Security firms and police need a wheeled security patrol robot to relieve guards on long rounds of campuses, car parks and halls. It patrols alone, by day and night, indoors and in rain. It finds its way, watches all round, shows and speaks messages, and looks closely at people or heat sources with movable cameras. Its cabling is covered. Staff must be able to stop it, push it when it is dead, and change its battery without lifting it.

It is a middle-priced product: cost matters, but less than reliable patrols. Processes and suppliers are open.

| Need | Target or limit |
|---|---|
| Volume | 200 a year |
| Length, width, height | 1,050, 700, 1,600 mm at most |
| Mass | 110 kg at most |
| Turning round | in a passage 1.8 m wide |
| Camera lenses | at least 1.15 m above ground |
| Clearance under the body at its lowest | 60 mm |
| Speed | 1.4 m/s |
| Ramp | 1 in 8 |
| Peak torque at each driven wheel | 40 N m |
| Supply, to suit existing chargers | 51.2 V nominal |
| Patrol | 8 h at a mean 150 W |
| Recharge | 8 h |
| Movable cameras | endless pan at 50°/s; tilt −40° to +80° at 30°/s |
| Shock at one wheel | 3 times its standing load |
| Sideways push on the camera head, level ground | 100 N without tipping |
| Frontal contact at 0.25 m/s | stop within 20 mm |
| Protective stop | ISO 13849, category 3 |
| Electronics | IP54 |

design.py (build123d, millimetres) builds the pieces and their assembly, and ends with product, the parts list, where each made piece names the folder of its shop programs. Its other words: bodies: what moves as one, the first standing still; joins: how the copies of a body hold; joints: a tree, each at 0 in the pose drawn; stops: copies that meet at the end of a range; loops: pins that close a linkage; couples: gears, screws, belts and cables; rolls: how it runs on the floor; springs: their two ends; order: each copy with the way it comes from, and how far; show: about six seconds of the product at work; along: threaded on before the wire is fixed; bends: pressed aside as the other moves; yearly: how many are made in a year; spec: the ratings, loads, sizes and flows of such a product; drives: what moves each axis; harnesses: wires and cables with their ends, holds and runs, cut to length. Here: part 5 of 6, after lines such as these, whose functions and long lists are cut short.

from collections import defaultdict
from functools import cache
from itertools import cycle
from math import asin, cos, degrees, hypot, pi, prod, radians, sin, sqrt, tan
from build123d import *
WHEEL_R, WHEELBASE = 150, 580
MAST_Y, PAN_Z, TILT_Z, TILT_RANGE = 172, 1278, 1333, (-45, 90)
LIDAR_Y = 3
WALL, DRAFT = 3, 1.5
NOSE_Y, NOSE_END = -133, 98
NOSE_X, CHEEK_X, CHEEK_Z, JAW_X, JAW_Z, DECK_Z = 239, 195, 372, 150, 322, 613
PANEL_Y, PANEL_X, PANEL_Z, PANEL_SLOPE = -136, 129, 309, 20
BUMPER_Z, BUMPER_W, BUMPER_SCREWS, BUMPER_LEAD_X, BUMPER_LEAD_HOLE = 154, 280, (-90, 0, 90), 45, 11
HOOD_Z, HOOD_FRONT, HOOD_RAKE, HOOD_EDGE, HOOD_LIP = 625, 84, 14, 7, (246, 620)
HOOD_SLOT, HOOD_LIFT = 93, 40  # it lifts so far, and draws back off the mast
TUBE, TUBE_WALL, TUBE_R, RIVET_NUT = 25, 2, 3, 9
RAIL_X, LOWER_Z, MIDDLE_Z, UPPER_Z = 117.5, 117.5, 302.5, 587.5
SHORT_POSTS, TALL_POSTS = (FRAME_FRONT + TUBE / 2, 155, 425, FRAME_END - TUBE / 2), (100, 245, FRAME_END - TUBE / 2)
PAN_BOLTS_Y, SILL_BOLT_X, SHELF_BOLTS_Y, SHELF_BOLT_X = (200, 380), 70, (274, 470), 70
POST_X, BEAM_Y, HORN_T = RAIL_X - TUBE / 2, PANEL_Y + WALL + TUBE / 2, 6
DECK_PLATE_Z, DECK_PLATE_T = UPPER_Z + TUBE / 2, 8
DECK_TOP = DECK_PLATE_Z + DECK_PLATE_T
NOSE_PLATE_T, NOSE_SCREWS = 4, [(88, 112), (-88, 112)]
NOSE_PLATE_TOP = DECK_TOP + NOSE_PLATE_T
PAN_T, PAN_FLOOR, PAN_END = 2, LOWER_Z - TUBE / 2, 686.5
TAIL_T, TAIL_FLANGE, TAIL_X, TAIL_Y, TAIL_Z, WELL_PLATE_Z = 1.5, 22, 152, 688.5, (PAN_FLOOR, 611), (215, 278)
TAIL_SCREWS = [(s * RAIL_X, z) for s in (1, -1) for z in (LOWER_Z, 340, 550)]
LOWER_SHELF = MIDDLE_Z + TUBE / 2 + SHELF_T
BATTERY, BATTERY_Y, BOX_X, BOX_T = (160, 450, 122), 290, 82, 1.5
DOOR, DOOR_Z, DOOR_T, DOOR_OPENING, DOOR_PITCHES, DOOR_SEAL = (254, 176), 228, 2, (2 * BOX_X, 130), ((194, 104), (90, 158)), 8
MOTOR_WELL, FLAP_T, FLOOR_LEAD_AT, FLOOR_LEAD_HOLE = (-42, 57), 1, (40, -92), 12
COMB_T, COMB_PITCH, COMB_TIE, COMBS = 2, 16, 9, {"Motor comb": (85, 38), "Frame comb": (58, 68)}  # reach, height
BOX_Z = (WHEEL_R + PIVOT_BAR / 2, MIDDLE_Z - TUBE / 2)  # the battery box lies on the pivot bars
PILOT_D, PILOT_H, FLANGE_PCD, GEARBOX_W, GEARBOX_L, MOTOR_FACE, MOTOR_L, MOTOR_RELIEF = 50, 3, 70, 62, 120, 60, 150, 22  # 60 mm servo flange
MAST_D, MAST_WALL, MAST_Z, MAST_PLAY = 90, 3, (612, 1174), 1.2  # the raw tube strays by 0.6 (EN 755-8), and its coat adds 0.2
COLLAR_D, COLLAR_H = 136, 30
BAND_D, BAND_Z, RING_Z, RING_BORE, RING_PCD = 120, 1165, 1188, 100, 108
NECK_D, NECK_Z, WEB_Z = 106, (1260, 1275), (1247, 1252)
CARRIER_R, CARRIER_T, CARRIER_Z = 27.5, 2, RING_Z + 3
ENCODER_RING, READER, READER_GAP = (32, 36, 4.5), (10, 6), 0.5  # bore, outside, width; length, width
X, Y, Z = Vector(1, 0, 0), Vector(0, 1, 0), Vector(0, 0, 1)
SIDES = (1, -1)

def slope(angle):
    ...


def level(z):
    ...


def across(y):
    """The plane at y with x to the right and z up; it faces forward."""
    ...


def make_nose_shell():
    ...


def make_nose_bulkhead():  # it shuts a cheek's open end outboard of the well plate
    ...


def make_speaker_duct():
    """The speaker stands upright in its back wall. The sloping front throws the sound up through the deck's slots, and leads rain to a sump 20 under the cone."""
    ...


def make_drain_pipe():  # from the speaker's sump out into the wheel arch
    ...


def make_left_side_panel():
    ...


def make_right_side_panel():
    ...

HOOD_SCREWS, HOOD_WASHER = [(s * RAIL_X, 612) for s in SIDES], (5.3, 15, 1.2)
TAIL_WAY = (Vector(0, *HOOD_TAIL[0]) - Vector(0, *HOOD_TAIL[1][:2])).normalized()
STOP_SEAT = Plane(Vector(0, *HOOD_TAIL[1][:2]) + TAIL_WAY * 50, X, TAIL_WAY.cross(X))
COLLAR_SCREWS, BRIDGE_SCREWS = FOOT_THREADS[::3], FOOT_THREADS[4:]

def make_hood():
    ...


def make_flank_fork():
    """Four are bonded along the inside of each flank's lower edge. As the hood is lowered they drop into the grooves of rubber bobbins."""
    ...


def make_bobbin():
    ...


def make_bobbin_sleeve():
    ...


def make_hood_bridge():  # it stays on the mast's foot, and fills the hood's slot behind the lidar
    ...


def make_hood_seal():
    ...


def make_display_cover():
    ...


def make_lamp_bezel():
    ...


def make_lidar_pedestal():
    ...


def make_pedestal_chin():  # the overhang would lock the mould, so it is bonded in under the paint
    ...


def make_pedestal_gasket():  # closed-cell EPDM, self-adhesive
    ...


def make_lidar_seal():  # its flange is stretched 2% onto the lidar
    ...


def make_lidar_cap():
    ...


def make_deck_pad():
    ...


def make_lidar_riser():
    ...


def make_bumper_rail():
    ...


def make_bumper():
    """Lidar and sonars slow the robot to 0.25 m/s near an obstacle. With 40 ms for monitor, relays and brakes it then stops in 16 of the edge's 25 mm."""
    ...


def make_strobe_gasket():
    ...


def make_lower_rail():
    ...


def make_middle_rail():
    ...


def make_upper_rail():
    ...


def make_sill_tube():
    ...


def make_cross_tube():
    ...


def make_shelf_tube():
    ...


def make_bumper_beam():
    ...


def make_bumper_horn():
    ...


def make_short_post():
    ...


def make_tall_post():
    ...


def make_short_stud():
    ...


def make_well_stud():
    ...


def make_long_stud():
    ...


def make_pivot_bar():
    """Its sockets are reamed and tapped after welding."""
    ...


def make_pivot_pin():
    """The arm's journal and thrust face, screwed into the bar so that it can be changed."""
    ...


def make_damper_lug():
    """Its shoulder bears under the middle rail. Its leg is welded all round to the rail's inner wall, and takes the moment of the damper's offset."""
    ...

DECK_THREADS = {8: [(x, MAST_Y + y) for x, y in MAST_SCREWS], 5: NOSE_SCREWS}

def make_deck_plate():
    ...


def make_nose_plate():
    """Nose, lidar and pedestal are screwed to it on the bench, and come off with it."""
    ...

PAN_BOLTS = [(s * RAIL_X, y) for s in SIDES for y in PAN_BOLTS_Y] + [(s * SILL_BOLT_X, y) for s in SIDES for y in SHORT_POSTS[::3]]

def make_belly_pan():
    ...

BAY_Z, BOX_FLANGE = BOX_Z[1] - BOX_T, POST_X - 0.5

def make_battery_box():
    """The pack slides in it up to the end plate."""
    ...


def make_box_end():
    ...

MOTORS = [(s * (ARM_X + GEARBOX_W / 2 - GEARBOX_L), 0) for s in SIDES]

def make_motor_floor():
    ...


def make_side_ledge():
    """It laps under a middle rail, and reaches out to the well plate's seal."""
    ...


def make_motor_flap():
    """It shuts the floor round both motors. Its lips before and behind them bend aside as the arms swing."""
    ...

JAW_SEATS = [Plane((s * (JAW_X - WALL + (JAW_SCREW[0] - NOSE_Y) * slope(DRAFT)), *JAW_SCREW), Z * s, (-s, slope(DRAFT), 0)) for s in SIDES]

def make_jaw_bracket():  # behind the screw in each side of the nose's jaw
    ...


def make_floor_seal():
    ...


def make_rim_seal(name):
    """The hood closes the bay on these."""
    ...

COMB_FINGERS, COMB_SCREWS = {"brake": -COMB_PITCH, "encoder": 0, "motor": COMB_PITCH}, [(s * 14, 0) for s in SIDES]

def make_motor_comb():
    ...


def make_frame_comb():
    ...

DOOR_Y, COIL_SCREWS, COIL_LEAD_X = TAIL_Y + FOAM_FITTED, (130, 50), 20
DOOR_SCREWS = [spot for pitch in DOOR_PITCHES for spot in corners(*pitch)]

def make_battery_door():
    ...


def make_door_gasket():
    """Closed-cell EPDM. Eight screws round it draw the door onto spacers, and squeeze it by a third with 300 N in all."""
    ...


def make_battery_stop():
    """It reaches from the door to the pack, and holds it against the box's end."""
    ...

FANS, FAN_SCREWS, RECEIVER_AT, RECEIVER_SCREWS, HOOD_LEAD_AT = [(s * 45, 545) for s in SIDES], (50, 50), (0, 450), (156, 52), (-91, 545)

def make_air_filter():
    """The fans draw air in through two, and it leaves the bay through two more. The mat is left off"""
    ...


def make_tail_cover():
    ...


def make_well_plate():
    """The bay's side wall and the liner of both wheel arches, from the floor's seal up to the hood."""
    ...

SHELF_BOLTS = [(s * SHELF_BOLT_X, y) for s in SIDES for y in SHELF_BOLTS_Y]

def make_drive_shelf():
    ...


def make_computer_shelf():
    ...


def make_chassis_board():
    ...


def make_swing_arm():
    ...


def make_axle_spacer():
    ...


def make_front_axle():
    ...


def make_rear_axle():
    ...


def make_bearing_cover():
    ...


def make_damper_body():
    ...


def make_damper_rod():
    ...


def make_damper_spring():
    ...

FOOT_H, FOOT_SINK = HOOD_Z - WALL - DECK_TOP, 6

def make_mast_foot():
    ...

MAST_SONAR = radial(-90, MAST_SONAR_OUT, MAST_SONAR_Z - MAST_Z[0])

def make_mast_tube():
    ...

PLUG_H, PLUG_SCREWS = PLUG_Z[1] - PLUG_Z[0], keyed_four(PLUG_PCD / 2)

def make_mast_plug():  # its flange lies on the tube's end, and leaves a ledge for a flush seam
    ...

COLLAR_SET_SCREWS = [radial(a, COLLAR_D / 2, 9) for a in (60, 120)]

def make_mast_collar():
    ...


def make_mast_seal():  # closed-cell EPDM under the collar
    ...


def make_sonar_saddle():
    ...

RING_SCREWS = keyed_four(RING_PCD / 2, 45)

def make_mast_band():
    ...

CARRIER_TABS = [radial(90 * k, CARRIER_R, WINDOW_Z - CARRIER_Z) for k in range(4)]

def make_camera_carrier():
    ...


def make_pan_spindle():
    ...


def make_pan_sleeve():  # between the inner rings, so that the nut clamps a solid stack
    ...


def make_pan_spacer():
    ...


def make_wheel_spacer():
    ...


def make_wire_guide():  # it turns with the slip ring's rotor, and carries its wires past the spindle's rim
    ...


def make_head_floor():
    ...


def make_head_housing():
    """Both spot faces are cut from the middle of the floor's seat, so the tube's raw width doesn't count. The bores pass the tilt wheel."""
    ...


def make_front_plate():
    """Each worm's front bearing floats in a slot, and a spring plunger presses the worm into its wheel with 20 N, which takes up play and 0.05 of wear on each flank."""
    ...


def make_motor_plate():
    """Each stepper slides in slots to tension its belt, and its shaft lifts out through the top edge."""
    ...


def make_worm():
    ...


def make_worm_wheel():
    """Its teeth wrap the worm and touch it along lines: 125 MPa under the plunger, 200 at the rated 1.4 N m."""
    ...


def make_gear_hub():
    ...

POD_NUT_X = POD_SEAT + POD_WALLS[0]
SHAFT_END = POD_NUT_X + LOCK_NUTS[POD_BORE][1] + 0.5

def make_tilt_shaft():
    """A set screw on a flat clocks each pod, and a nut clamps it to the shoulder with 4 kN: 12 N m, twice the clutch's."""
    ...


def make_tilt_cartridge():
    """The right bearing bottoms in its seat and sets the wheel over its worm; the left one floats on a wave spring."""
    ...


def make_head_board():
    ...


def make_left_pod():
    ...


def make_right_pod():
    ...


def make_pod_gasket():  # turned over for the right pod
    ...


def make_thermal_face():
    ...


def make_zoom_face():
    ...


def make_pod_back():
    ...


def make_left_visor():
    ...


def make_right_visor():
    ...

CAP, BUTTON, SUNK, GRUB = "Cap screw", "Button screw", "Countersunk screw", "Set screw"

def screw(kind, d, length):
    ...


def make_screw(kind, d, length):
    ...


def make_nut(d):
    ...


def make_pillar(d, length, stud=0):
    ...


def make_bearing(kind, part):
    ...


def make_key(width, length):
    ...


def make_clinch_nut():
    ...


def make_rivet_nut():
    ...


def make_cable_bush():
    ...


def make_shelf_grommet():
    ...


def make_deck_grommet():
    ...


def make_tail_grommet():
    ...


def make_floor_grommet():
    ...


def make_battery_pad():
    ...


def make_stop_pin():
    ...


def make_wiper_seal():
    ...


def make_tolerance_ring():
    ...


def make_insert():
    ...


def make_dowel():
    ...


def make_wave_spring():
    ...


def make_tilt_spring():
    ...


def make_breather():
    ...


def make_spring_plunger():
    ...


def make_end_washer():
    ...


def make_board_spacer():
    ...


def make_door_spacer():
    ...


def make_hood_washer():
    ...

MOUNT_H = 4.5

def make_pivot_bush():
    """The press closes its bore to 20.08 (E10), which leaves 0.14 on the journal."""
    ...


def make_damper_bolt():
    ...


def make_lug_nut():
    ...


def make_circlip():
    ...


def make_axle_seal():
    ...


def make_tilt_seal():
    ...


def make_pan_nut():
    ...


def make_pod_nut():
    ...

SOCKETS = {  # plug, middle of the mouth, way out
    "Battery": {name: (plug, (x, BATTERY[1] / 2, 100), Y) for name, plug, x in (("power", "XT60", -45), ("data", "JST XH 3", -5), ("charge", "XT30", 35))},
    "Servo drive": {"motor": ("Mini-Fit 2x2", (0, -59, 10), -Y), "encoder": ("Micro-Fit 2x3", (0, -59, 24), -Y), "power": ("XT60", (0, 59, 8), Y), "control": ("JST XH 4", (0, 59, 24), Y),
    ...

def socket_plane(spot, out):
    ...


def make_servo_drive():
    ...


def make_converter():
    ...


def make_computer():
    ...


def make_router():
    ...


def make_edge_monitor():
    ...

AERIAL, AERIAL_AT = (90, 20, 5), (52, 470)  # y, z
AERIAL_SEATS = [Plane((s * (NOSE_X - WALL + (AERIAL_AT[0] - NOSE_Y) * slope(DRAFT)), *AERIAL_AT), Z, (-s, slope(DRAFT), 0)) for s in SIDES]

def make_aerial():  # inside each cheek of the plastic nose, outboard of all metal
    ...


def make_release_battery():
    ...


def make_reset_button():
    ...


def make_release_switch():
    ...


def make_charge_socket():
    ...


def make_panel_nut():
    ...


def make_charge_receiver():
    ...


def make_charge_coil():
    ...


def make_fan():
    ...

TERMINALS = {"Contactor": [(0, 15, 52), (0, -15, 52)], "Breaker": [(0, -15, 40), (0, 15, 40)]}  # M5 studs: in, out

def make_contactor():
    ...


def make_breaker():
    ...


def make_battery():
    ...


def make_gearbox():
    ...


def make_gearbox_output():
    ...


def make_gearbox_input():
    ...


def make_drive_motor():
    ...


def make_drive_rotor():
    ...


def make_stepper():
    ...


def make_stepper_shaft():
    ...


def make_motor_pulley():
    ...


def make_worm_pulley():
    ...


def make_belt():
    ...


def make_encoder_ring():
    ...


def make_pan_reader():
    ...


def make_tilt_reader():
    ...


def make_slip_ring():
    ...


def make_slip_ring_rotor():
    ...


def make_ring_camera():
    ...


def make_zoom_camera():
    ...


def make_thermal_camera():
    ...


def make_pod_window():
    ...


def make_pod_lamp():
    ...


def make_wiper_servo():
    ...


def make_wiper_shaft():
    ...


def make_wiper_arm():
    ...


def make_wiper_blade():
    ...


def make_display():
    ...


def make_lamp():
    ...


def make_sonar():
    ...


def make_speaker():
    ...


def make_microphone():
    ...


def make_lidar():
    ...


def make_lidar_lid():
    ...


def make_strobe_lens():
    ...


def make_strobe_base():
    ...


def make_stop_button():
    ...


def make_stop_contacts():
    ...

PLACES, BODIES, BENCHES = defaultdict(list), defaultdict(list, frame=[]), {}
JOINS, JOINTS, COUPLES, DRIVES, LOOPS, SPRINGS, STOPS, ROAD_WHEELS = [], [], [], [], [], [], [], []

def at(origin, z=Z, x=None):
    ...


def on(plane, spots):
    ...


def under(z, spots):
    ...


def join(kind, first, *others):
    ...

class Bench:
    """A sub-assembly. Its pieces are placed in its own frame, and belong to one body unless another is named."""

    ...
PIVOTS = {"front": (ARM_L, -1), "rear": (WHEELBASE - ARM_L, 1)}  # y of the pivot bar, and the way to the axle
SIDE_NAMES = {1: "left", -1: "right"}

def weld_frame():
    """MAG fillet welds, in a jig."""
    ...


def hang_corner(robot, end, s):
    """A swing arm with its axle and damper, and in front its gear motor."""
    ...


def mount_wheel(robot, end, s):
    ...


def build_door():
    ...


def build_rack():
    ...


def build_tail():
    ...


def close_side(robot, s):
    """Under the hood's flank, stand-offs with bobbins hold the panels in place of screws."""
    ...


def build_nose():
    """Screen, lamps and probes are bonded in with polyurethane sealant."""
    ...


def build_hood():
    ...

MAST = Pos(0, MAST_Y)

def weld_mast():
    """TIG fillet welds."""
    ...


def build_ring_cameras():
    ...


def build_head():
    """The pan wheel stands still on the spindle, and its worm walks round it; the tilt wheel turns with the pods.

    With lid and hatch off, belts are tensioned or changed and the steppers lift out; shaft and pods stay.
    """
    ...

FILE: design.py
def assemble():
    """Screws and pivot pins go in with medium thread locker, and the head's outer screws, cartridges and pod bores with sealant.

    For service the collar is raised and clamped again; the hood is unplugged under its tail, lifted and drawn off backward.
    The battery slides out through its door, the rack comes out to the side, and nose and head unplug as units.
    """
    robot = Bench("robot")
    robot.take(weld_frame())
    robot.fit("Deck grommet", at((0, MAST_Y, DECK_PLATE_Z), -Z), press="Deck plate-1")
    robot.fit("Cable bush", at((BUMPER_LEAD_X, BEAM_Y + TUBE / 2, BUMPER_Z), Y), press="Bumper beam-1")  # its ribs are left off
    robot.by_way_of(Y * 36, Z * 50, Y * -120)
    for k, y in enumerate(SHELF_BOLTS_Y, 1):
        robot.fit("Battery pad", at((0, y, BOX_Z[1]), -Z), glue=f"Shelf tube-{k}")
        robot.by_way_of(Z * -20, Y * 450)
    for end in PIVOTS:
        for s in SIDES:
            hang_corner(robot, end, s)
    robot.fit("Motor flap", Pos(0, 0, BOX_Z[1]), travel=90, glue="Motor floor-1")
    for side, spot in zip(SIDE_NAMES.values(), MOTORS):
        top, body = Plane((*spot, WHEEL_R + MOTOR_FACE + MOTOR_L)), f"{side} front arm"
        robot.fit("Motor comb", top.location, body=body)
        robot.screws(BUTTON, 4, 8, on(top.offset(COMB_T), COMB_SCREWS), body)
    robot.fit("Floor grommet", Pos(*FLOOR_LEAD_AT, BOX_Z[1]), press="Motor floor-1")
    join("glue", robot.fit("Floor seal", Pos(0, 0, BAY_Z), -Y, 830), "Motor floor-1", "Side ledge-1", "Side ledge-2")
    robot.fit("Belly pan", Pos(0, 0, PAN_FLOOR - PAN_T), -Z, 60)
    robot.screws(BUTTON, 6, 16, under(PAN_FLOOR - PAN_T, PAN_BOLTS))
    robot.take(build_rack())
    robot.by_way_of(Z * 6, X * 400)
    robot.fit_all(screw(CAP, 6, 16), on(level(LOWER_SHELF), SHELF_BOLTS), travel=320)
    robot.take(build_tail(), Y, 320)
    robot.screws(BUTTON, 5, 10, [at((x, TAIL_Y, z), Y) for x, z in TAIL_SCREWS])
    robot.fit("Battery", Pos(0, BATTERY_Y, BOX_Z[0] + BOX_T), Y, 640)
    robot.take(build_door(), Y, 190)
    robot.screws(BUTTON, 5, 12, [at((x, DOOR_Y + DOOR_T, DOOR_Z + z), Y) for x, z in DOOR_SCREWS])
    robot.take(weld_mast(), Z, 40)
    robot.screws(BUTTON, 8, 16, on(level(DECK_TOP + FOOT_H - FOOT_SINK), DECK_THREADS[8]))
    robot.take(build_nose(), -Y, 260)
    robot.screws(BUTTON, 5, 12, on(level(NOSE_PLATE_TOP), NOSE_SCREWS))
    for seat in JAW_SEATS:
        robot.screws(BUTTON, 5, 10, [(-seat).offset(WALL).location])
    rail = robot.fit("Bumper rail", at((0, PANEL_Y, BUMPER_Z), X, Z), -Y)
    robot.screws(SUNK, 6, 20, on(across(PANEL_Y - 6), [(x, BUMPER_Z) for x in BUMPER_SCREWS]))
    robot.fit("Bumper", at((0, PANEL_Y, BUMPER_Z), X, Z), -Y, snap=rail)
    for s in SIDES:
        close_side(robot, s)
    robot.fit("Hood bridge", Pos(0, 0, HOOD_Z - WALL), travel=210)
    robot.screws(BUTTON, 5, 12, [MAST * spot for spot in on(level(HOOD_Z), BRIDGE_SCREWS)])
    robot.take(build_hood())
    robot.by_way_of(Z * HOOD_LIFT, Y * 720)
    robot.fit_all("Hood washer", on(level(HOOD_Z), HOOD_SCREWS))
    robot.screws(BUTTON, 5, 12, on(level(HOOD_Z + HOOD_WASHER[2]), HOOD_SCREWS) + [MAST * spot for spot in on(level(HOOD_Z), COLLAR_SCREWS)])
    robot.fit("Mast seal", MAST * Pos(0, 0, HOOD_Z), travel=570)
    robot.fit("Mast collar", MAST * Pos(0, 0, HOOD_Z), travel=570)
    for face in COLLAR_SET_SCREWS:
        robot.fit(screw(GRUB, 5, 10), MAST * Pos(0, 0, HOOD_Z) * face.offset(10 + (MAST_D - COLLAR_D) / 2).location)
    eyes = MAST * Pos(0, 0, MAST_Z[0]) * MAST_SONAR.location
    robot.fit("Sonar", eyes, glue=robot.fit("Sonar saddle", eyes, glue="Mast tube-1"))
    robot.fit("Mast band", MAST)
    robot.take(build_ring_cameras(), Z, 30)
    robot.screws(CAP, 5, 30, [MAST * spot for spot in on(level(CARRIER_Z + CARRIER_T), PLUG_SCREWS)])
    robot.take(build_head(), Z, 70)
    robot.screws(CAP, 4, 25, [MAST * spot for spot in under(BAND_Z + 6, RING_SCREWS)])
    robot.reached_from(*(Vector(*spot) for spot in RING_SCREWS), travel=35)
    for end in PIVOTS:
        for s in SIDES:
            mount_wheel(robot, end, s)
    return robot.steps


ORDER = assemble()


def from_the_frame_outward(parent="frame"):
    return [j for joint in JOINTS if joint["on"] == parent for j in (joint, *from_the_frame_outward(joint["moves"]))]


def copies(name, piece):
    return [place * piece for place in PLACES[name]]


# ================================================================ wiring
# 51.2 V, 18 A behind a 20 A breaker; the thinnest wire bears 22 A: battery > breaker > converter, and > contactor > two servo drives ("Power"); charging 5 A ("Charge coil", "Charge socket", "Charge").
# The board precharges the drives through 68 ohm (0.9 A at most), and closes the contactor once their bus is within 3 V of the pack ("Power").
# Drive motors, 9 A, with absolute encoders: each from its servo drive ("Left motor", "Left encoder" and so on); the drives' logic stays alive on 12 V ("Control").
# Each motor's three cables are tied to a comb on the motor and to one on the frame, and take the arm's swing in an arch between them.
# 12 V, 16 A: converter > computer 3 A, router 1.5 A, chassis board 7 A ("Supply"); CAN joins computer, board, drives and battery ("Supply", "Control").
# Stop circuit: the stop button's two contacts ("Hood", "Hood lead") hold two force-guided relays, one from 12 V and one to ground, so a short between them blows the fuse.
# The edge monitor ("Edge monitor") has a contact in each of these loops, and opens both when the bumper ("Nose") is pressed, its lead breaks, or its own test fails.
# One relay switches the plus (SAFE_A) and the other the minus (SAFE_B) of the drives' two torque off inputs and the contactor's coil ("Safe outputs"), the precharge relay
# and the brakes, 0.6 A each ("Brakes"). Either alone stops the robot, a short between them blows their 2 A fuse, and no supply that stays live shares their plug or sleeve.
# The controller reads both poles and both relays' back contacts through dividers, and won't drive unless it has seen all four open since the last stop or start.
# The relays pull in again only by the reset button ("Tail"), through the contactor's mirror contact.
# The release switch ("Tail") opens the stop circuit and lifts both brakes from a battery of its own ("Brakes"), so a dead robot can be pushed.
# Chassis board, 12 V fused: lamps, screen and four sonars ("Nose"), strobes ("Hood"), fans and two rear sonars ("Tail"), mast sonar and head 1.9 A behind 3 A, with RS-485 ("Mast").
# Computer: screen ("Screen"), speaker and microphone ("Audio"), ring cameras ("Mast"). Router: computer ("Network"), lidar by PoE ("Lidar"), pod cameras ("Mast"), two aerials.
# Head board, 12 V through the slip ring ("Head lead", "Slip ring") and its own 5 V: steppers 0.67 A ("Pan motor", "Tilt motor"), "Pan encoder", and cameras, lamp and wiper ("Left pod", "Right pod").
def ethernet(camera):
    return [f"{camera}_{line}" for line in ("TXP", "TXN", "RXP", "RXN")]


def coils(axis):
    return [f"{axis}_{end}" for end in ("A1", "A2", "B1", "B2")]


def reader_nets(axis):
    return ["+3V3", "GND", "CLOCK", f"{axis}_ANGLE"]


SONAR_NETS, CAN_NETS, BRAKE_NETS = ["SONAR_12V", "GND", "BUS_A", "BUS_B"], ["CAN_H", "CAN_L", "GND"], ["BRAKE", "BRAKE_RETURN"]
DRIVE_NETS, TORQUE_OFF_NETS, EDGE_NETS, HEAD_AMPS = ["LOGIC_12V", "GND", "CAN_H", "CAN_L"], ["SAFE_A", "SAFE_B"] * 2, ["EDGE", "EDGE_RETURN"], 1.9
CHASSIS_PLUGS = {  # the nets of each plug in the order of its pins, by the end that they go to
    "J1": {"converter": ["+12V", "GND"], "computer": CAN_NETS[:2]},
    "J2": {"screen": ["NOSE_12V", "GND"], "lamp 1": ["NOSE_12V", "LAMPS"], "lamp 2": ["NOSE_12V", "LAMPS"], "bumper": EDGE_NETS, **{f"sonar {k}": SONAR_NETS for k in range(1, 5)}},
    "J3": {"slip ring": ["HEAD_12V", *SONAR_NETS[1:]], "sonar": SONAR_NETS},
    "J4": {"red": ["TAIL_12V", "RED"], "blue": ["TAIL_12V", "BLUE"], "stop": ["STOP_12V", "STOP_A", "STOP_B", "GND"]},
    "J5": {"left": DRIVE_NETS, "right": DRIVE_NETS, "battery": CAN_NETS},
    "J6": {"fan 1": ["TAIL_12V", "FANS"], "fan 2": ["TAIL_12V", "FANS"], "sonar 1": SONAR_NETS, "sonar 2": SONAR_NETS, "reset": ["LOOP_A", "RESET_A", "HOLD_B", "LOOP_B"],
           "release": ["RESERVE", *BRAKE_NETS, "RESERVE_0V", "STOP_A", "KEY_A"]},
    "J7": {"bus": ["+48V", "DRIVE_48V"]},
    "J8": {"left": BRAKE_NETS, "right": BRAKE_NETS, "reserve": ["RESERVE", "RESERVE_0V"]},
    "J9": {"contactor": ["SAFE_A", "COIL_RETURN", "RESET_A", "HOLD_A"], "left": TORQUE_OFF_NETS, "right": TORQUE_OFF_NETS},
    "J10": {"monitor": ["STOP_12V", "GND", *EDGE_NETS, "KEY_A", "STOP_B", "LOOP_A", "LOOP_B"]},
}
HEAD_PLUGS = {
    "J1": {"rotor": ["+12V", *SONAR_NETS[1:], *ethernet("ZOOM"), *ethernet("THERMAL")]},
    "J2": {"motor": coils("PAN")},
    "J3": {"motor": coils("TILT")},
    "J4": {"camera": ["+12V", "GND", *ethernet("ZOOM")], "lamp": ["+12V", "LAMP"], "wiper": ["+5V", "GND", "WIPER"]},
    "J5": {"camera": ["+12V", "GND", *ethernet("THERMAL")]},
    "J6": {"reader": reader_nets("PAN")},
}
COLOURS = ("red", "black", "yellow", "green", "orange", "white", "blue", "grey", "brown", "violet", "pink", "white")


def pin_nets(plug):
    return sum(plug.values(), [])


def frame_of(copy, plane=Plane.XY):
    piece, k = copy.rsplit("-", 1)
    return Plane(PLACES[piece][int(k) - 1] * plane.location)


def plug(copy, socket):
    by, spot, out = SOCKETS[copy.rsplit("-", 1)[0]][socket]
    mouth = frame_of(copy, socket_plane(spot, out))
    return {"on": copy, "by": by, "at": mouth.origin, "out": mouth.z_dir, "row": mouth.x_dir, "keyed": "printed label"}


def ring_terminal(name, k, out):
    stud = frame_of(f"{name}-1", Plane(TERMINALS[name][k]))
    return {"on": f"{name}-1", "by": "ring M5", "at": stud.origin, "out": out, "row": stud.z_dir}


def header(reference, board="Chassis board-1"):
    return {"board": board, "ref": reference}


def lead(copy, spot, out):
    return {"on": copy, "by": "lead", "at": spot, "out": out}

def tie(copy, spot, way):
    return {"tie": copy, "at": spot, "along": way}


def mount(copy, spot, out, way, d, opening=Y):
    """Sticks a tie mount on a copy, and gives the hold of a bundle d across."""
    bench = BENCHES[copy]
    name = bench.place("Tie mount", bench.home.inverse() * at(spot, out, way))
    after = len(bench.steps) if bench.name == "frame" else next(k for k, step in enumerate(bench.steps, 1) if copy in step.get("put", ()))
    bench.steps.insert(after, {"put": [name], "from": out, "travel": 20} if bench.name == "frame" else {"put": [name], "path": [out * 5, opening * 250]})
    join("glue", copy, name)
    return tie(name, Vector(spot) + out.normalized() * (MOUNT_H + d / 2), way)


def on_post(k, z, d):
    """On the inner face of a tall post."""
    side = SIDES[(k - 1) // len(TALL_POSTS)]
    return mount(f"Tall post-{k}", (side * POST_X, TALL_POSTS[(k - 1) % len(TALL_POSTS)], z), X * -side, Y, d)


def in_cheek(side):
    inward = Vector(side * (JAW_Z - CHEEK_Z), 0, CHEEK_X - JAW_X).normalized()
    spot = Vector(side * (JAW_X + CHEEK_X) / 2, SHORT_POSTS[0], (JAW_Z + CHEEK_Z) / 2) + inward * (WALL - (SHORT_POSTS[0] - NOSE_Y) * slope(DRAFT))
    return mount("Nose shell-1", spot, inward + Y * slope(DRAFT), Y.cross(inward), 3)


def fork(spot, way):
    return {"at": spot, "along": way}


def splice(spot, way):
    return {"by": "splice", **fork(spot, way)}


def board_wires(pins, sizes):
    """The wires of a board's plug; sizes gives wire and amps by the first word of an end's name."""
    ends = [(end, k, net, *sizes[end.split()[0]]) for end, nets in pins.items() for k, net in enumerate(nets)]
    return [[net, f"board.{pin}", f"{end}.{k + 1}", f"{wire} {COLOURS[k]}", amps if k < 2 or end in ("motor", "release") else 0.05] for pin, (end, k, net, wire, amps) in enumerate(ends, 1)]


def straight(nets, size, amps, first="a", second="b", start=1):
    return [[net, f"{first}.{start + k}", f"{second}.{k + 1}", f"{size} {COLOURS[k]}", amps] for k, net in enumerate(nets)]


def head_supply(first, second):
    nets = pin_nets(HEAD_PLUGS["J1"])
    nets[0] = "HEAD_12V" if first == "mast" else nets[0]
    return straight(nets[:2], "AWG22 PTFE", HEAD_AMPS, first, second) + straight(nets, "AWG28 PTFE", 0.05, first, second)[2:]


def cable(kind, d, nets, amps, first="a", second="b", pins=None, start=1):
    return {"kind": kind, "d": d, "from": first, "to": second, "cores": [[net, str(pins[k] if pins else k + 1), str(start + k), COLOURS[k], amps] for k, net in enumerate(nets)]}


def patch_lead(kind, d):
    return [{"kind": kind, "d": d, "from": "a", "to": "b", "amps": 0.2}]


HARNESSES = []


def harness(name, after, ends, runs, holds=None, **conductors):
    HARNESSES.append({"name": name, "after": after, "ends": ends, "holds": holds or {}, "runs": runs, **conductors})


def braided(*via):
    return {"via": list(via), "cover": "braid"}


def twisted(*via):
    return {"via": list(via), "cover": "twisted"}


RAIL_TOP = MIDDLE_Z + TUBE / 2
RACK_SCREWED, WITH_BATTERY = "Cap screw M6x16-4", {"after": "Battery-1"}
harness("Power", "@tail",
        {"battery": plug("Battery-1", "power") | WITH_BATTERY, "switch in": ring_terminal("Breaker", 0, -X), "switch out": ring_terminal("Breaker", 1, Z),
         "contactor in": ring_terminal("Contactor", 0, X), "contactor out": ring_terminal("Contactor", 1, -Y), "converter": plug("Converter-1", "in"),
         "left": plug("Servo drive-1", "power"), "right": plug("Servo drive-2", "power"), "board": header("J7"),
         "plus": splice((-20, 590, 398), Y), "minus": splice((-40, 602, 305), Z), "drives": splice((-20, 490, 375), Y)},
        [["battery", 105, "minus"], ["minus", 100, (-75, 615, 345), "switch in"], ["minus", 115, "plus"], ["plus", 80, "switch out"], ["plus", 110, "drives"], ["plus", 55, "contactor in"],
         ["plus", 115, (-18, 545, 355), "converter"], ["drives", 125, "left"], ["drives", 100, "right"], ["drives", 55, "contactor out"],
         twisted("drives", 150, (-20, 466, 430), "board")],
        wires=[["BATTERY", "battery.1", "switch in.1", "AWG12 silicone red", 20], ["+48V", "switch out.1", "plus.1", "AWG12 silicone red", 20], ["0V", "battery.2", "minus.1", "AWG12 silicone black", 20],
               ["+48V", "plus.1", "contactor in.1", "AWG14 silicone red", 18], ["DRIVE_48V", "contactor out.1", "drives.1", "AWG14 silicone orange", 18],
               ["+48V", "plus.1", "converter.1", "AWG16 silicone red", 4], ["0V", "minus.1", "converter.2", "AWG16 silicone black", 4],
               ["+48V", "plus.1", "board.1", "AWG16 silicone red", 0.9], ["DRIVE_48V", "drives.1", "board.2", "AWG16 silicone orange", 0.9],
               *(wire for side in SIDE_NAMES.values() for wire in (["DRIVE_48V", "drives.1", f"{side}.1", "AWG16 silicone orange", 9], ["0V", "minus.1", f"{side}.2", "AWG16 silicone black", 9]))])
harness("Charge coil", "@tail", {"a": plug("Charge coil-1", "out"), "b": plug("Charge receiver-1", "coil")}, [twisted("a", 320, (-20, 630, 215), (-20, 612, 318), (-22, 632, 375), "b")],
        wires=straight(["COIL_1", "COIL_2"], "AWG16 silicone", 7))
harness("Charge", "@tail", {"a": plug("Charge receiver-1", "out"), "b": plug("Battery-1", "charge") | WITH_BATTERY}, [twisted("a", 235, (0, 632, 375), (-6, 612, 318), "b")],
        wires=straight(["CHARGE", "0V"], "AWG16 silicone", 5))
harness("Charge socket", "Charge receiver-1", {"a": plug("Charge socket-1", "out"), "b": plug("Charge receiver-1", "socket")}, [twisted("a", 80, "b")], wires=straight(["CABLE_CHARGE", "0V"], "AWG16 silicone", 5))


def combed(k, finger, d, name=""):
    """The two ties of one of a drive motor's cables, d across."""
    return {name + comb.lower(): tie(f"{comb}-{k}", frame_of(f"{comb}-{k}").from_local_coords((SIDES[k - 1] * COMB_FINGERS[finger], reach + d / 2, high - COMB_TIE)), Z)
            for comb, (reach, high) in COMBS.items()}


def arch(k, finger, name=""):
    return name + "frame comb", 235, (MOTORS[k - 1][0] + SIDES[k - 1] * COMB_FINGERS[finger], 146, 455), name + "motor comb"


for k, s in enumerate(SIDES, 1):
    drive, motor = f"Servo drive-{k}", f"Drive motor-{k}"
    harness(f"{SIDE_NAMES[s].title()} motor", RACK_SCREWED, {"a": plug(drive, "motor"), "b": plug(motor, "motor")}, [braided("a", 90, *arch(k, "motor"), 106, "b")], combed(k, "motor", 6.4),
            wires=[[net, f"a.{pin}", f"b.{pin}", f"AWG18 silicone {colour}", amps] for pin, (net, colour, amps) in enumerate([("U", "red", 8), ("V", "white", 8), ("W", "black", 8), ("PE", "green-yellow", 0)], 1)])
    harness(f"{SIDE_NAMES[s].title()} encoder", RACK_SCREWED, {"a": plug(drive, "encoder"), "b": plug(motor, "encoder")}, [["a", 83, *arch(k, "encoder"), 78, "b"]], combed(k, "encoder", 4),
            cables=[cable("6x0.08 screened robot cable", 4, ["ENCODER_5V", "ENCODER_0V", "CLOCK_P", "CLOCK_N", "DATA_P", "DATA_N"], 0.1)])
harness("Brakes", RACK_SCREWED, {"board": header("J8"), "left": plug("Drive motor-1", "brake"), "right": plug("Drive motor-2", "brake"), "reserve": plug("Release battery-1", "out")},
        [["board", 100, "way"], twisted("way", 70, "reserve"), braided("way", 135, "aisle", 100, "shelf"),
         *(twisted("shelf", 105, *arch(k, "brake", side + " "), 88, side) for k, side in enumerate(SIDE_NAMES.values(), 1))],
        {"way": fork((20, 460, 405), Z), **{name: mount("Drive shelf-1", (0, y, LOWER_SHELF), Z, Y, 4.6) for name, y in (("aisle", 370), ("shelf", SHELF_BOLTS_Y[0]))},
         **combed(1, "brake", 3.4, "left "), **combed(2, "brake", 3.4, "right ")},
        wires=board_wires(CHASSIS_PLUGS["J8"], {"left": ("AWG22 silicone", 0.6), "right": ("AWG22 silicone", 0.6), "reserve": ("AWG22", 1.2)}))
harness("Supply", RACK_SCREWED, {"converter": plug("Converter-1", "out"), "board": header("J1"), "computer": plug("Computer-1", "power"), "router": plug("Router-1", "power")},
        [braided("converter", 160, (20, 485, 385), "top"), twisted("top", 90, "board"), twisted("top", 70, "computer"), ["top", 140, (40, 455, 485), "router"]], {"top": fork((-8, 468, 450), Z)},
        wires=[*straight(["+12V", "GND"], "AWG16", 7, "converter", "board"), *straight(["COMPUTER_12V", "GND"], "AWG20", 3, "converter", "computer", 3),
               *straight(["ROUTER_12V", "GND"], "AWG20", 1.5, "converter", "router", 5), ["CAN_H", "board.3", "computer.3", "AWG24 yellow", 0.05], ["CAN_L", "board.4", "computer.4", "AWG24 green", 0.05]])
harness("Control", RACK_SCREWED,
        {"board": header("J5"), "left": plug("Servo drive-1", "control"), "right": plug("Servo drive-2", "control"), "battery": plug("Battery-1", "data") | WITH_BATTERY},
        [braided("board", 155, (25, 488, 495), "way"), twisted("way", 120, "left"), twisted("way", 130, "right"), twisted("way", 275, (2, 550, 375), (-6, 596, 318), "battery")],
        {"way": fork((6, 476, 415), Z)}, wires=board_wires(CHASSIS_PLUGS["J5"], {"left": ("AWG24", 0.15), "right": ("AWG24", 0.15), "battery": ("AWG24", 0.05)}))
harness("Safe outputs", RACK_SCREWED,
        {"board": header("J9"), "contactor": plug("Contactor-1", "coil"), "left": plug("Servo drive-1", "torque off"), "right": plug("Servo drive-2", "torque off")},
        [braided("board", 210, (26, 486, 478), (19, 476, 430), "shelf"), braided("shelf", 160, "contactor"), braided("shelf", 65, "left"), braided("shelf", 110, "right")],
        {"shelf": mount("Drive shelf-1", (42, 462, LOWER_SHELF), Z, Y, 6)},
        wires=board_wires(CHASSIS_PLUGS["J9"], {"contactor": ("AWG24", 0.25), "left": ("AWG24", 0.02), "right": ("AWG24", 0.02)}))
harness("Edge monitor", RACK_SCREWED, {"board": header("J10"), "monitor": plug("Edge monitor-1", "all")}, [braided("board", 90, "monitor")],
        wires=board_wires(CHASSIS_PLUGS["J10"], {"monitor": ("AWG24", 0.13)}))
harness("Network", RACK_SCREWED, {"a": plug("Computer-1", "net"), "b": plug("Router-1", "net")}, [["a", 140, (55, 468, 450), "b"]], cables=patch_lead("Cat6 patch cable", 4))
harness("Tail", "@tail",
        {"board": header("J6"), "reset": plug("Reset button-1", "contacts"), "release": plug("Release switch-1", "contacts"),
         **{f"fan {k}": plug(f"Fan-{k}", "power") for k in (1, 2)}, **{f"sonar {k}": plug(f"Sonar-{k}", "bus") for k in (1, 2)}},
        [["board", 60, "fans"], twisted("fans", 60, "fan 1"), twisted("fans", 110, "fan 2"), braided("fans", 85, "controls"),
         ["controls", 85, "reset"], ["controls", 65, "release"], twisted("controls", 85, "sonar 1"), twisted("controls", 150, (-50, 668, 398), "sonar 2")],
        {"fans": fork((34, 638, 478), Z), "controls": fork((34, 640, 400), Z)},
        wires=board_wires(CHASSIS_PLUGS["J6"], {"fan": ("AWG24", 0.13), "sonar": ("AWG26 PTFE", 0.02), "reset": ("AWG24", 0.06), "release": ("AWG24", 1.2)}))
harness("Nose", "Bumper rail-1",
        {"board": header("J2"), "screen": plug("Display-1", "power"), "bumper": plug("Bumper-1", "loop"),
         **{f"lamp {k}": plug(f"Lamp-{k}", "power") for k in (1, 2)}, **{f"sonar {k}": plug(f"Sonar-{k + 2}", "bus") for k in range(1, 5)}},
        [braided("board", 160, "rail", 130, "rail 2", 120, "post", 185, "front post", 185, "middle rail", 85, "left"), braided("left", 132, "right"),
         ["front post", 215, "screen"], ["left", 275, (*FLOOR_LEAD_AT, BOX_Z[1] + 15), (*FLOOR_LEAD_AT, BAY_Z - 15), (45, -90, 200), "bumper"], ["left", 115, "lamp 1"], ["right", 115, "lamp 2"], ["left", 125, "left cheek"], ["right", 125, "right cheek"],
         twisted("left cheek", 105, "sonar 1"), twisted("right cheek", 105, "sonar 2"), twisted("left cheek", 95, "sonar 3"), twisted("right cheek", 95, "sonar 4")],
        {"rail": tie("Upper rail-1", (POST_X - 4, 470, UPPER_Z - 5), Y), "rail 2": tie("Upper rail-1", (POST_X - 4, 342, UPPER_Z - 5), Y), "post": on_post(2, 530, 7), "front post": on_post(1, 440, 7),
         "middle rail": mount("Middle rail-1", (RAIL_X, -10, RAIL_TOP), Z, Y, 7), "left": mount("Cross tube-1", (65, SHORT_POSTS[0], RAIL_TOP), Z, X, 7),
         "right": mount("Cross tube-1", (-65, SHORT_POSTS[0], RAIL_TOP), Z, X, 5), "left cheek": in_cheek(1), "right cheek": in_cheek(-1)},
        wires=board_wires(CHASSIS_PLUGS["J2"], {"screen": ("AWG24", 0.85), "lamp": ("AWG24", 0.25), "bumper": ("AWG24", 0.01), "sonar": ("AWG26 PTFE", 0.02)}))
harness("Screen", "@nose", {"a": plug("Computer-1", "screen"), "b": plug("Display-1", "screen")}, [["a", 190, "post", 175, "b"]], {"post": on_post(4, 465, 5)}, cables=patch_lead("HDMI cable", 5))
harness("Audio", "@nose", {"computer": plug("Computer-1", "audio"), "speaker": plug("Speaker-1", "audio"), "microphone": plug("Microphone-1", "audio")},
        [["computer", 65, "post", 160, "front post"], twisted("front post", 125, "speaker"), ["front post", 165, "deck", 205, (115, 40, 560), "microphone"]],
        {"post": on_post(5, 480, 4.4), "front post": on_post(4, 530, 4.4), "deck": mount("Deck plate-1", (20, 60, DECK_PLATE_Z), -Z, X, 3)},
        wires=straight(["SPEAKER_P", "SPEAKER_N"], "AWG24", 1.1, "computer", "speaker"), cables=[cable("2x0.14 screened cable", 3, ["MIC", "MIC_RETURN"], 0.01, "computer", "microphone", (3, 4))])
WITH_NOSE = {"after": "@nose"}
harness("Lidar", "@lidar", {"a": plug("Router-1", "lidar") | WITH_NOSE, "b": plug("Lidar-1", "net")}, [["a", 195, "post", 335, (10, 8, 560), (0, LIDAR_Y, DECK_TOP), "b"]],
        {"post": on_post(1, 410, 5) | WITH_NOSE}, cables=patch_lead("Cat6 patch cable", 5))
for k, (s, seat, post, reach) in enumerate(zip(SIDES, AERIAL_SEATS, (1, 4), (255, 320)), 1):
    harness(f"{SIDE_NAMES[s].title()} aerial", "@nose", {"a": plug("Router-1", f"aerial {k}"), "b": lead(f"Aerial-{k}", seat.offset(AERIAL[2]).origin, seat.z_dir)},
            [["a", reach, "post", 200, "b"]], {"post": on_post(post, 497, 2.8)}, cables=patch_lead("coax RG316", 2.8))


def head_plug(mate, out):
    """A loop below it lets the plug come out of the mast when the head is lifted."""
    return {"by": "Micro-Fit 2x6", "at": (-8, MAST_Y + 8, 1140), "out": out, "row": X, "mates": mate}


TOP_TAB, WITH_CAMERAS = frame_of("Camera carrier-1", CARRIER_TABS[0].offset(-CARRIER_T)), {"after": "@ring cameras"}
harness("Mast", "@mast",
        {"board": header("J3"), "video": plug("Computer-1", "video"), "zoom": plug("Router-1", "zoom"), "thermal": plug("Router-1", "thermal"), "sonar": plug("Sonar-7", "bus"),
         "slip ring": head_plug("Head lead.mast", -Z), **{f"camera {k}": plug(f"Ring camera-{k}", "video") | WITH_CAMERAS for k in range(1, 5)}},
        [braided("board", 165, "rail", 130, "rail 2", 110, "post", 120, "foot"), braided("video", 220, "foot"), ["zoom", 250, "foot"], ["thermal", 265, "foot"],
         braided("foot", 465, (0, MAST_Y, 630), "eyes"),
         twisted("eyes", 100, "sonar"), braided("eyes", 210, (26, MAST_Y + 14, 1052), (12, MAST_Y - 26, 1066), (-28, MAST_Y - 10, 1084), "slip ring"),
         ["eyes", 195, "top"], ["eyes", 230, (5, MAST_Y - 5, 1200), "camera 1"], ["top", 45, "camera 2"], ["top", 60, "camera 3"], ["top", 45, "camera 4"]],
        {"rail": tie("Upper rail-2", (2.5 - POST_X, 470, UPPER_Z - 5), Y), "rail 2": tie("Upper rail-2", (2.5 - POST_X, 342, UPPER_Z - 5), Y), "post": on_post(5, 550, 4),
         "foot": mount("Deck plate-1", (-38, MAST_Y, DECK_PLATE_Z), -Z, X, 9), "eyes": fork((0, MAST_Y + 8, 1020), Z),
         "top": mount("Camera carrier-1", TOP_TAB.origin - Z * 22, -TOP_TAB.z_dir, Z, 4, Z) | WITH_CAMERAS},
        wires=board_wires(CHASSIS_PLUGS["J3"], {"slip": ("AWG22 PTFE", HEAD_AMPS), "sonar": ("AWG26 PTFE", 0.02)}),
        cables=[*(cable("4x0.08 screened data cable", 3.2, ethernet(name.upper()), 0.05, name, "slip ring", (1, 2, 3, 6), start) for name, start in (("zoom", 5), ("thermal", 9))),
                *(cable("3x0.05 screened cable", 1.8, ["CAMERA_12V", "GND", f"VIDEO_{k}"], 0.1, "video", f"camera {k}", range(3 * k - 2, 3 * k + 1)) for k in range(1, 5))])
harness("Head lead", "@head", {"mast": head_plug("Mast.slip ring", Z), "stator": lead("Slip ring-1", (0, MAST_Y, WEB_Z[0] - 2), -Z)}, [twisted("mast", 110, "stator")],
        wires=head_supply("mast", "stator"))
HOOD_PLUG_Z = 492


def hood_plug(mate, out):
    """It hangs under the hood's tail, where a hand reaches it."""
    return {"by": "M12 8", "at": (0, TAIL_Y + 28, HOOD_PLUG_Z), "out": out, "row": Z, "mates": mate}


harness("Hood lead", "@tail", {"board": header("J4"), "hood": hood_plug("Hood.board", -X)}, [braided("board", 210, (HOOD_LEAD_AT[0], TAIL_Y, HOOD_LEAD_AT[1]), "cover", 60, "hood")],
        {"cover": mount("Tail cover-1", (HOOD_LEAD_AT[0], TAIL_Y, HOOD_PLUG_Z), Y, X, 5)}, wires=straight(pin_nets(CHASSIS_PLUGS["J4"]), "AWG24", 0.5, "board", "hood"))
harness("Hood", "Stop contacts-1", {"board": hood_plug("Hood lead.hood", X), "red": plug("Strobe base-1", "power"), "blue": plug("Strobe base-2", "power"), "stop": plug("Stop contacts-1", "loop")},
        [braided("board", 115, "slope"), ["slope", 75, "stop"], ["slope", 165, (70, TAIL_Y - 5, 610), "roof"], twisted("roof", 120, "red"), twisted("roof", 160, "blue")],
        {"slope": mount("Hood-1", STOP_SEAT.from_local_coords((80, 0, -WALL)), -STOP_SEAT.z_dir, TAIL_WAY, 5, -Z), "roof": mount("Hood-1", (20, 600, HOOD_Z - WALL), -Z, Y, 4, -Z)},
        wires=board_wires(CHASSIS_PLUGS["J4"], {"red": ("AWG24", 0.5), "blue": ("AWG24", 0.5), "stop": ("AWG24", 0.06)}))

FINE = "AWG28 PTFE"
harness("Slip ring", "@front plate", {"board": header("J1", "Head board-1") | {"fitted_in_place": True}, "rotor": lead("Slip ring rotor-1", (0, MAST_Y, WEB_Z[0] + 24), Z)},
        [twisted("board", 75, (0, MAST_Y - 11, 1318), (0, MAST_Y, 1309), "rotor")], wires=head_supply("board", "rotor"))
for k, (axis, reference) in enumerate((("Pan", "J2"), ("Tilt", "J3")), 1):
    harness(f"{axis} motor", f"Stepper-{k}", {"board": header(reference, "Head board-1"), "motor": plug(f"Stepper-{k}", "coils")}, [["board", 25, "motor"]],
            wires=board_wires(HEAD_PLUGS[reference], {"motor": (FINE, 0.67)}))
harness("Pan encoder", "@front plate", {"board": header("J6", "Head board-1"), "reader": lead("Pan reader-1", frame_of("Pan reader-1").from_local_coords((READER[0] / 2, 0, 4)), X)},
        [["board", 39, (15, MAST_Y - 23, 1305), "reader"]], wires=board_wires(HEAD_PLUGS["J6"], {"reader": (FINE, 0.03)}))
harness("Left pod", "@left face", {"board": header("J5", "Head board-1"), "camera": plug("Thermal camera-1", "net")},
        [twisted("board", 135, (20, MAST_Y, TILT_Z), (SHAFT_END, MAST_Y, TILT_Z), (73, MAST_Y + 22, 1328), "camera")], wires=board_wires(HEAD_PLUGS["J5"], {"camera": (FINE, 0.2)}))
harness("Right pod", "@right face", {"board": header("J4", "Head board-1"), "camera": plug("Zoom camera-1", "net"), "lamp": plug("Pod lamp-1", "power"), "wiper": plug("Wiper servo-1", "drive")},
        [twisted("board", 125, (-20, MAST_Y, TILT_Z), (-SHAFT_END, MAST_Y, TILT_Z), "wall"), twisted("wall", 40, "camera"),
         ["wall", 90, (-78, MAST_Y + 20, 1365), "lamp"], ["wall", 85, (-95, MAST_Y + 25, 1357), "wiper"]],
        {"wall": mount("Right pod-1", (-POD_NUT_X, MAST_Y + 32, TILT_Z + 8), -X, Z, 3.2)},
        wires=board_wires(HEAD_PLUGS["J4"], {"camera": (FINE, 0.25), "lamp": (FINE, 0.17), "wiper": (FINE, 0.4)}))


if __name__ == "__main__":
    assembly = Compound(children=[
        *copies("Sill tube", make_sill_tube()),  # Sill tube
        *copies("Lower rail", make_lower_rail()),  # Lower rail
        *copies("Short post", make_short_post()),  # Short post
        *copies("Middle rail", make_middle_rail()),  # Middle rail
        *copies("Damper lug", make_damper_lug()),  # Damper lug
        *copies("Lug nut", make_lug_nut()),  # Lug nut
        *copies("Tall post", make_tall_post()),  # Tall post
        *copies("Upper rail", make_upper_rail()),  # Upper rail
        *copies("Long stud", make_long_stud()),  # Long stud
        *copies("Well stud", make_well_stud()),  # Well stud
        *copies("Short stud", make_short_stud()),  # Short stud
        *copies("Pivot bar", make_pivot_bar()),  # Pivot bar
        *copies("Battery box", make_battery_box()),  # Battery box
        *copies("Cross tube", make_cross_tube()),  # Cross tube
        *copies("Shelf tube", make_shelf_tube()),  # Shelf tube
        *copies("Box end", make_box_end()),  # Box end
        *copies("Motor floor", make_motor_floor()),  # Motor floor
        *copies("Side ledge", make_side_ledge()),  # Side ledge
        *copies("Frame comb", make_frame_comb()),  # Frame comb
        *copies("Jaw bracket", make_jaw_bracket()),  # Jaw bracket
        *copies("Bumper horn", make_bumper_horn()),  # Bumper horn
        *copies("Bumper beam", make_bumper_beam()),  # Bumper beam
        *copies("Deck plate", make_deck_plate()),  # Deck plate
        *copies("Rivet nut", make_rivet_nut()),  # Rivet nut
        *copies("Deck grommet", make_deck_grommet()),  # Deck grommet
        *copies("Cable bush", make_cable_bush()),  # Cable bush
        *copies("Battery pad", make_battery_pad()),  # Battery pad
        *copies("Swing arm", make_swing_arm()),  # Swing arm
        *copies("Pivot bush", make_pivot_bush()),  # Pivot bush
        *copies("Front axle", make_front_axle()),  # Front axle
        *copies("Bearing 6204 inner", make_bearing("6204", "inner")),  # Bearing 6204 inner
        *copies("Bearing 6204 outer", make_bearing("6204", "outer")),  # Bearing 6204 outer
        *copies("Axle spacer", make_axle_spacer()),  # Axle spacer
        *copies("Circlip", make_circlip()),  # Circlip
        *copies("Key 6x36", make_key(6, 36)),  # Key 6x36
        *copies("Axle seal", make_axle_seal()),  # Axle seal
        *copies("Gearbox", make_gearbox()),  # Gearbox
        *copies("Gearbox output", make_gearbox_output()),  # Gearbox output
        *copies("Gearbox input", make_gearbox_input()),  # Gearbox input
        *copies("Cap screw M5x55", make_screw(CAP, 5, 55)),  # Cap screw M5x55
        *copies("Damper body", make_damper_body()),  # Damper body
        *copies("Damper rod", make_damper_rod()),  # Damper rod
        *copies("Damper spring", make_damper_spring()),  # Damper spring
        *copies("Damper bolt", make_damper_bolt()),  # Damper bolt
        *copies("Pivot pin", make_pivot_pin()),  # Pivot pin
        *copies("End washer", make_end_washer()),  # End washer
        *copies("Button screw M8x16", make_screw(BUTTON, 8, 16)),  # Button screw M8x16
        *copies("Drive motor", make_drive_motor()),  # Drive motor
        *copies("Drive rotor", make_drive_rotor()),  # Drive rotor
        *copies("Cap screw M5x16", make_screw(CAP, 5, 16)),  # Cap screw M5x16
        *copies("Rear axle", make_rear_axle()),  # Rear axle
        *copies("Bearing cover", make_bearing_cover()),  # Bearing cover
        *copies("Motor flap", make_motor_flap()),  # Motor flap
        *copies("Motor comb", make_motor_comb()),  # Motor comb
        *copies("Floor grommet", make_floor_grommet()),  # Floor grommet
        *copies("Floor seal", make_floor_seal()),  # Floor seal
        *copies("Belly pan", make_belly_pan()),  # Belly pan
        *copies("Button screw M6x16", make_screw(BUTTON, 6, 16)),  # Button screw M6x16
        *copies("Drive shelf", make_drive_shelf()),  # Drive shelf
        *copies("Shelf grommet", make_shelf_grommet()),  # Shelf grommet
        *copies("Servo drive", make_servo_drive()),  # Servo drive
        *copies("Button screw M4x10", make_screw(BUTTON, 4, 10)),  # Button screw M4x10
        *copies("Contactor", make_contactor()),  # Contactor
        *copies("Converter", make_converter()),  # Converter
        *copies("Release battery", make_release_battery()),  # Release battery
        *copies("Pillar M5x110", make_pillar(5, 110)),  # Pillar M5x110
        *copies("Button screw M5x12", make_screw(BUTTON, 5, 12)),  # Button screw M5x12
        *copies("Computer shelf", make_computer_shelf()),  # Computer shelf
        *copies("Computer", make_computer()),  # Computer
        *copies("Router", make_router()),  # Router
        *copies("Edge monitor", make_edge_monitor()),  # Edge monitor
        *copies("Pillar M3x12", make_pillar(3, 12)),  # Pillar M3x12
        *copies("Button screw M3x8", make_screw(BUTTON, 3, 8)),  # Button screw M3x8
        *copies("Chassis board", make_chassis_board()),  # Chassis board
        *copies("Button screw M3x6", make_screw(BUTTON, 3, 6)),  # Button screw M3x6
        *copies("Cap screw M6x16", make_screw(CAP, 6, 16)),  # Cap screw M6x16
        *copies("Tail cover", make_tail_cover()),  # Tail cover
        *copies("Clinch nut", make_clinch_nut()),  # Clinch nut
        *copies("Tail grommet", make_tail_grommet()),  # Tail grommet
        *copies("Reset button", make_reset_button()),  # Reset button
        *copies("Panel nut", make_panel_nut()),  # Panel nut
        *copies("Release switch", make_release_switch()),  # Release switch
        *copies("Charge socket", make_charge_socket()),  # Charge socket
        *copies("Sonar", make_sonar()),  # Sonar
        *copies("Fan", make_fan()),  # Fan
        *copies("Air filter", make_air_filter()),  # Air filter
        *copies("Button screw M4x16", make_screw(BUTTON, 4, 16)),  # Button screw M4x16
        *copies("Tail seal", make_rim_seal("Tail seal")),  # Tail seal
        *copies("Button screw M4x8", make_screw(BUTTON, 4, 8)),  # Button screw M4x8
        *copies("Breaker", make_breaker()),  # Breaker
        *copies("Charge receiver", make_charge_receiver()),  # Charge receiver
        *copies("Button screw M5x10", make_screw(BUTTON, 5, 10)),  # Button screw M5x10
        *copies("Battery", make_battery()),  # Battery
        *copies("Battery door", make_battery_door()),  # Battery door
        *copies("Door gasket", make_door_gasket()),  # Door gasket
        *copies("Door spacer", make_door_spacer()),  # Door spacer
        *copies("Charge coil", make_charge_coil()),  # Charge coil
        *copies("Battery stop", make_battery_stop()),  # Battery stop
        *copies("Mast tube", make_mast_tube()),  # Mast tube
        *copies("Mast foot", make_mast_foot()),  # Mast foot
        *copies("Mast plug", make_mast_plug()),  # Mast plug
        *copies("Nose shell", make_nose_shell()),  # Nose shell
        *copies("Display", make_display()),  # Display
        *copies("Display cover", make_display_cover()),  # Display cover
        *copies("Lamp", make_lamp()),  # Lamp
        *copies("Lamp bezel", make_lamp_bezel()),  # Lamp bezel
        *copies("Speaker", make_speaker()),  # Speaker
        *copies("Speaker duct", make_speaker_duct()),  # Speaker duct
        *copies("Drain pipe", make_drain_pipe()),  # Drain pipe
        *copies("Bobbin", make_bobbin()),  # Bobbin
        *copies("Bobbin sleeve", make_bobbin_sleeve()),  # Bobbin sleeve
        *copies("Button screw M5x20", make_screw(BUTTON, 5, 20)),  # Button screw M5x20
        *copies("Lock nut M5", make_nut(5)),  # Lock nut M5
        *copies("Nose bulkhead", make_nose_bulkhead()),  # Nose bulkhead
        *copies("Microphone", make_microphone()),  # Microphone
        *copies("Aerial", make_aerial()),  # Aerial
        *copies("Hood seal", make_hood_seal()),  # Hood seal
        *copies("Pedestal gasket", make_pedestal_gasket()),  # Pedestal gasket
        *copies("Deck pad", make_deck_pad()),  # Deck pad
        *copies("Nose plate", make_nose_plate()),  # Nose plate
        *copies("Lidar", make_lidar()),  # Lidar
        *copies("Lidar lid", make_lidar_lid()),  # Lidar lid
        *copies("Lidar riser", make_lidar_riser()),  # Lidar riser
        *copies("Cap screw M5x6", make_screw(CAP, 5, 6)),  # Cap screw M5x6
        *copies("Lidar pedestal", make_lidar_pedestal()),  # Lidar pedestal
        *copies("Lidar seal", make_lidar_seal()),  # Lidar seal
        *copies("Pedestal chin", make_pedestal_chin()),  # Pedestal chin
        *copies("Insert", make_insert()),  # Insert
        *copies("Pillar M5x35", make_pillar(5, 35, 8)),  # Pillar M5x35
        *copies("Countersunk screw M5x20", make_screw(SUNK, 5, 20)),  # Countersunk screw M5x20
        *copies("Lidar cap", make_lidar_cap()),  # Lidar cap
        *copies("Bumper rail", make_bumper_rail()),  # Bumper rail
        *copies("Countersunk screw M6x20", make_screw(SUNK, 6, 20)),  # Countersunk screw M6x20
        *copies("Bumper", make_bumper()),  # Bumper
        *copies("Well plate", make_well_plate()),  # Well plate
        *copies("Well seal", make_rim_seal("Well seal")),  # Well seal
        *copies("Left side panel", make_left_side_panel()),  # Left side panel
        *copies("Right side panel", make_right_side_panel()),  # Right side panel
        *copies("Pillar M5x10", make_pillar(5, 10, 10)),  # Pillar M5x10
        *copies("Pillar M5x70", make_pillar(5, 70, 10)),  # Pillar M5x70
        *copies("Button screw M5x16", make_screw(BUTTON, 5, 16)),  # Button screw M5x16
        *copies("Hood bridge", make_hood_bridge()),  # Hood bridge
        *copies("Hood", make_hood()),  # Hood
        *copies("Flank fork", make_flank_fork()),  # Flank fork
        *copies("Hood washer", make_hood_washer()),  # Hood washer
        *copies("Strobe gasket", make_strobe_gasket()),  # Strobe gasket
        *copies("Strobe base", make_strobe_base()),  # Strobe base
        *copies("Red lens", make_strobe_lens()),  # Red lens
        *copies("Blue lens", make_strobe_lens()),  # Blue lens
        *copies("Stop button", make_stop_button()),  # Stop button
        *copies("Stop contacts", make_stop_contacts()),  # Stop contacts
        *copies("Mast seal", make_mast_seal()),  # Mast seal
        *copies("Mast collar", make_mast_collar()),  # Mast collar
        *copies("Set screw M5x10", make_screw(GRUB, 5, 10)),  # Set screw M5x10
        *copies("Sonar saddle", make_sonar_saddle()),  # Sonar saddle
        *copies("Mast band", make_mast_band()),  # Mast band
        *copies("Camera carrier", make_camera_carrier()),  # Camera carrier
        *copies("Ring camera", make_ring_camera()),  # Ring camera
        *copies("Cap screw M2x10", make_screw(CAP, 2, 10)),  # Cap screw M2x10
        *copies("Cap screw M5x30", make_screw(CAP, 5, 30)),  # Cap screw M5x30
        *copies("Head floor", make_head_floor()),  # Head floor
        *copies("Breather", make_breather()),  # Breather
        *copies("Bearing 6804 inner", make_bearing("6804", "inner")),  # Bearing 6804 inner
        *copies("Bearing 6804 outer", make_bearing("6804", "outer")),  # Bearing 6804 outer
        *copies("Pan spacer", make_pan_spacer()),  # Pan spacer
        *copies("Pan sleeve", make_pan_sleeve()),  # Pan sleeve
        *copies("Pan spindle", make_pan_spindle()),  # Pan spindle
        *copies("Pan reader", make_pan_reader()),  # Pan reader
        *copies("Wheel spacer", make_wheel_spacer()),  # Wheel spacer
        *copies("Key 4x10", make_key(4, 10)),  # Key 4x10
        *copies("Gear hub", make_gear_hub()),  # Gear hub
        *copies("Encoder ring", make_encoder_ring()),  # Encoder ring
        *copies("Tolerance ring", make_tolerance_ring()),  # Tolerance ring
        *copies("Worm wheel", make_worm_wheel()),  # Worm wheel
        *copies("Pan nut", make_pan_nut()),  # Pan nut
        *copies("Slip ring", make_slip_ring()),  # Slip ring
        *copies("Slip ring rotor", make_slip_ring_rotor()),  # Slip ring rotor
        *copies("Wire guide", make_wire_guide()),  # Wire guide
        *copies("Cap screw M3x6", make_screw(CAP, 3, 6)),  # Cap screw M3x6
        *copies("Motor plate", make_motor_plate()),  # Motor plate
        *copies("Front plate", make_front_plate()),  # Front plate
        *copies("Worm", make_worm()),  # Worm
        *copies("Bearing 686 inner", make_bearing("686", "inner")),  # Bearing 686 inner
        *copies("Bearing 686 outer", make_bearing("686", "outer")),  # Bearing 686 outer

        *copies("Wave spring", make_wave_spring()),  # Wave spring
        *copies("Spring plunger", make_spring_plunger()),  # Spring plunger
        *copies("Board spacer", make_board_spacer()),  # Board spacer
        *copies("Head board", make_head_board()),  # Head board
        *copies("Tilt reader", make_tilt_reader()),  # Tilt reader
        *copies("Button screw M3x10", make_screw(BUTTON, 3, 10)),  # Button screw M3x10
        *copies("Dowel", make_dowel()),  # Dowel
        *copies("Countersunk screw M3x16", make_screw(SUNK, 3, 16)),  # Countersunk screw M3x16
        *copies("Stepper", make_stepper()),  # Stepper
        *copies("Stepper shaft", make_stepper_shaft()),  # Stepper shaft
        *copies("Cap screw M2.5x10", make_screw(CAP, 2.5, 10)),  # Cap screw M2.5x10
        *copies("Motor pulley", make_motor_pulley()),  # Motor pulley
        *copies("Set screw M3x4", make_screw(GRUB, 3, 4)),  # Set screw M3x4
        *copies("Worm pulley", make_worm_pulley()),  # Worm pulley
        *copies("Belt", make_belt()),  # Belt
        *copies("Head housing", make_head_housing()),  # Head housing
        *copies("Tilt shaft", make_tilt_shaft()),  # Tilt shaft
        *copies("Countersunk screw M3x10", make_screw(SUNK, 3, 10)),  # Countersunk screw M3x10
        *copies("Stop pin", make_stop_pin()),  # Stop pin
        *copies("Tilt cartridge", make_tilt_cartridge()),  # Tilt cartridge
        *copies("Tilt seal", make_tilt_seal()),  # Tilt seal
        *copies("Tilt spring", make_tilt_spring()),  # Tilt spring
        *copies("Countersunk screw M3x8", make_screw(SUNK, 3, 8)),  # Countersunk screw M3x8
        *copies("Left pod", make_left_pod()),  # Left pod
        *copies("Set screw M4x8", make_screw(GRUB, 4, 8)),  # Set screw M4x8
        *copies("Pod nut", make_pod_nut()),  # Pod nut
        *copies("Pod gasket", make_pod_gasket()),  # Pod gasket
        *copies("Thermal face", make_thermal_face()),  # Thermal face
        *copies("Thermal window", make_pod_window()),  # Thermal window
        *copies("Thermal camera", make_thermal_camera()),  # Thermal camera
        *copies("Pod back", make_pod_back()),  # Pod back
        *copies("Cap screw M3x12", make_screw(CAP, 3, 12)),  # Cap screw M3x12
        *copies("Left visor", make_left_visor()),  # Left visor
        *copies("Right pod", make_right_pod()),  # Right pod
        *copies("Zoom face", make_zoom_face()),  # Zoom face
        *copies("Zoom window", make_pod_window()),  # Zoom window
        *copies("Zoom camera", make_zoom_camera()),  # Zoom camera
        *copies("Pod lamp", make_pod_lamp()),  # Pod lamp
        *copies("Wiper seal", make_wiper_seal()),  # Wiper seal
        *copies("Wiper servo", make_wiper_servo()),  # Wiper servo
        *copies("Wiper shaft", make_wiper_shaft()),  # Wiper shaft
        *copies("Cap screw M2x6", make_screw(CAP, 2, 6)),  # Cap screw M2x6
        *copies("Wiper arm", make_wiper_arm()),  # Wiper arm
        *copies("Wiper blade", make_wiper_blade()),  # Wiper blade
        *copies("Right visor", make_right_visor()),  # Right visor
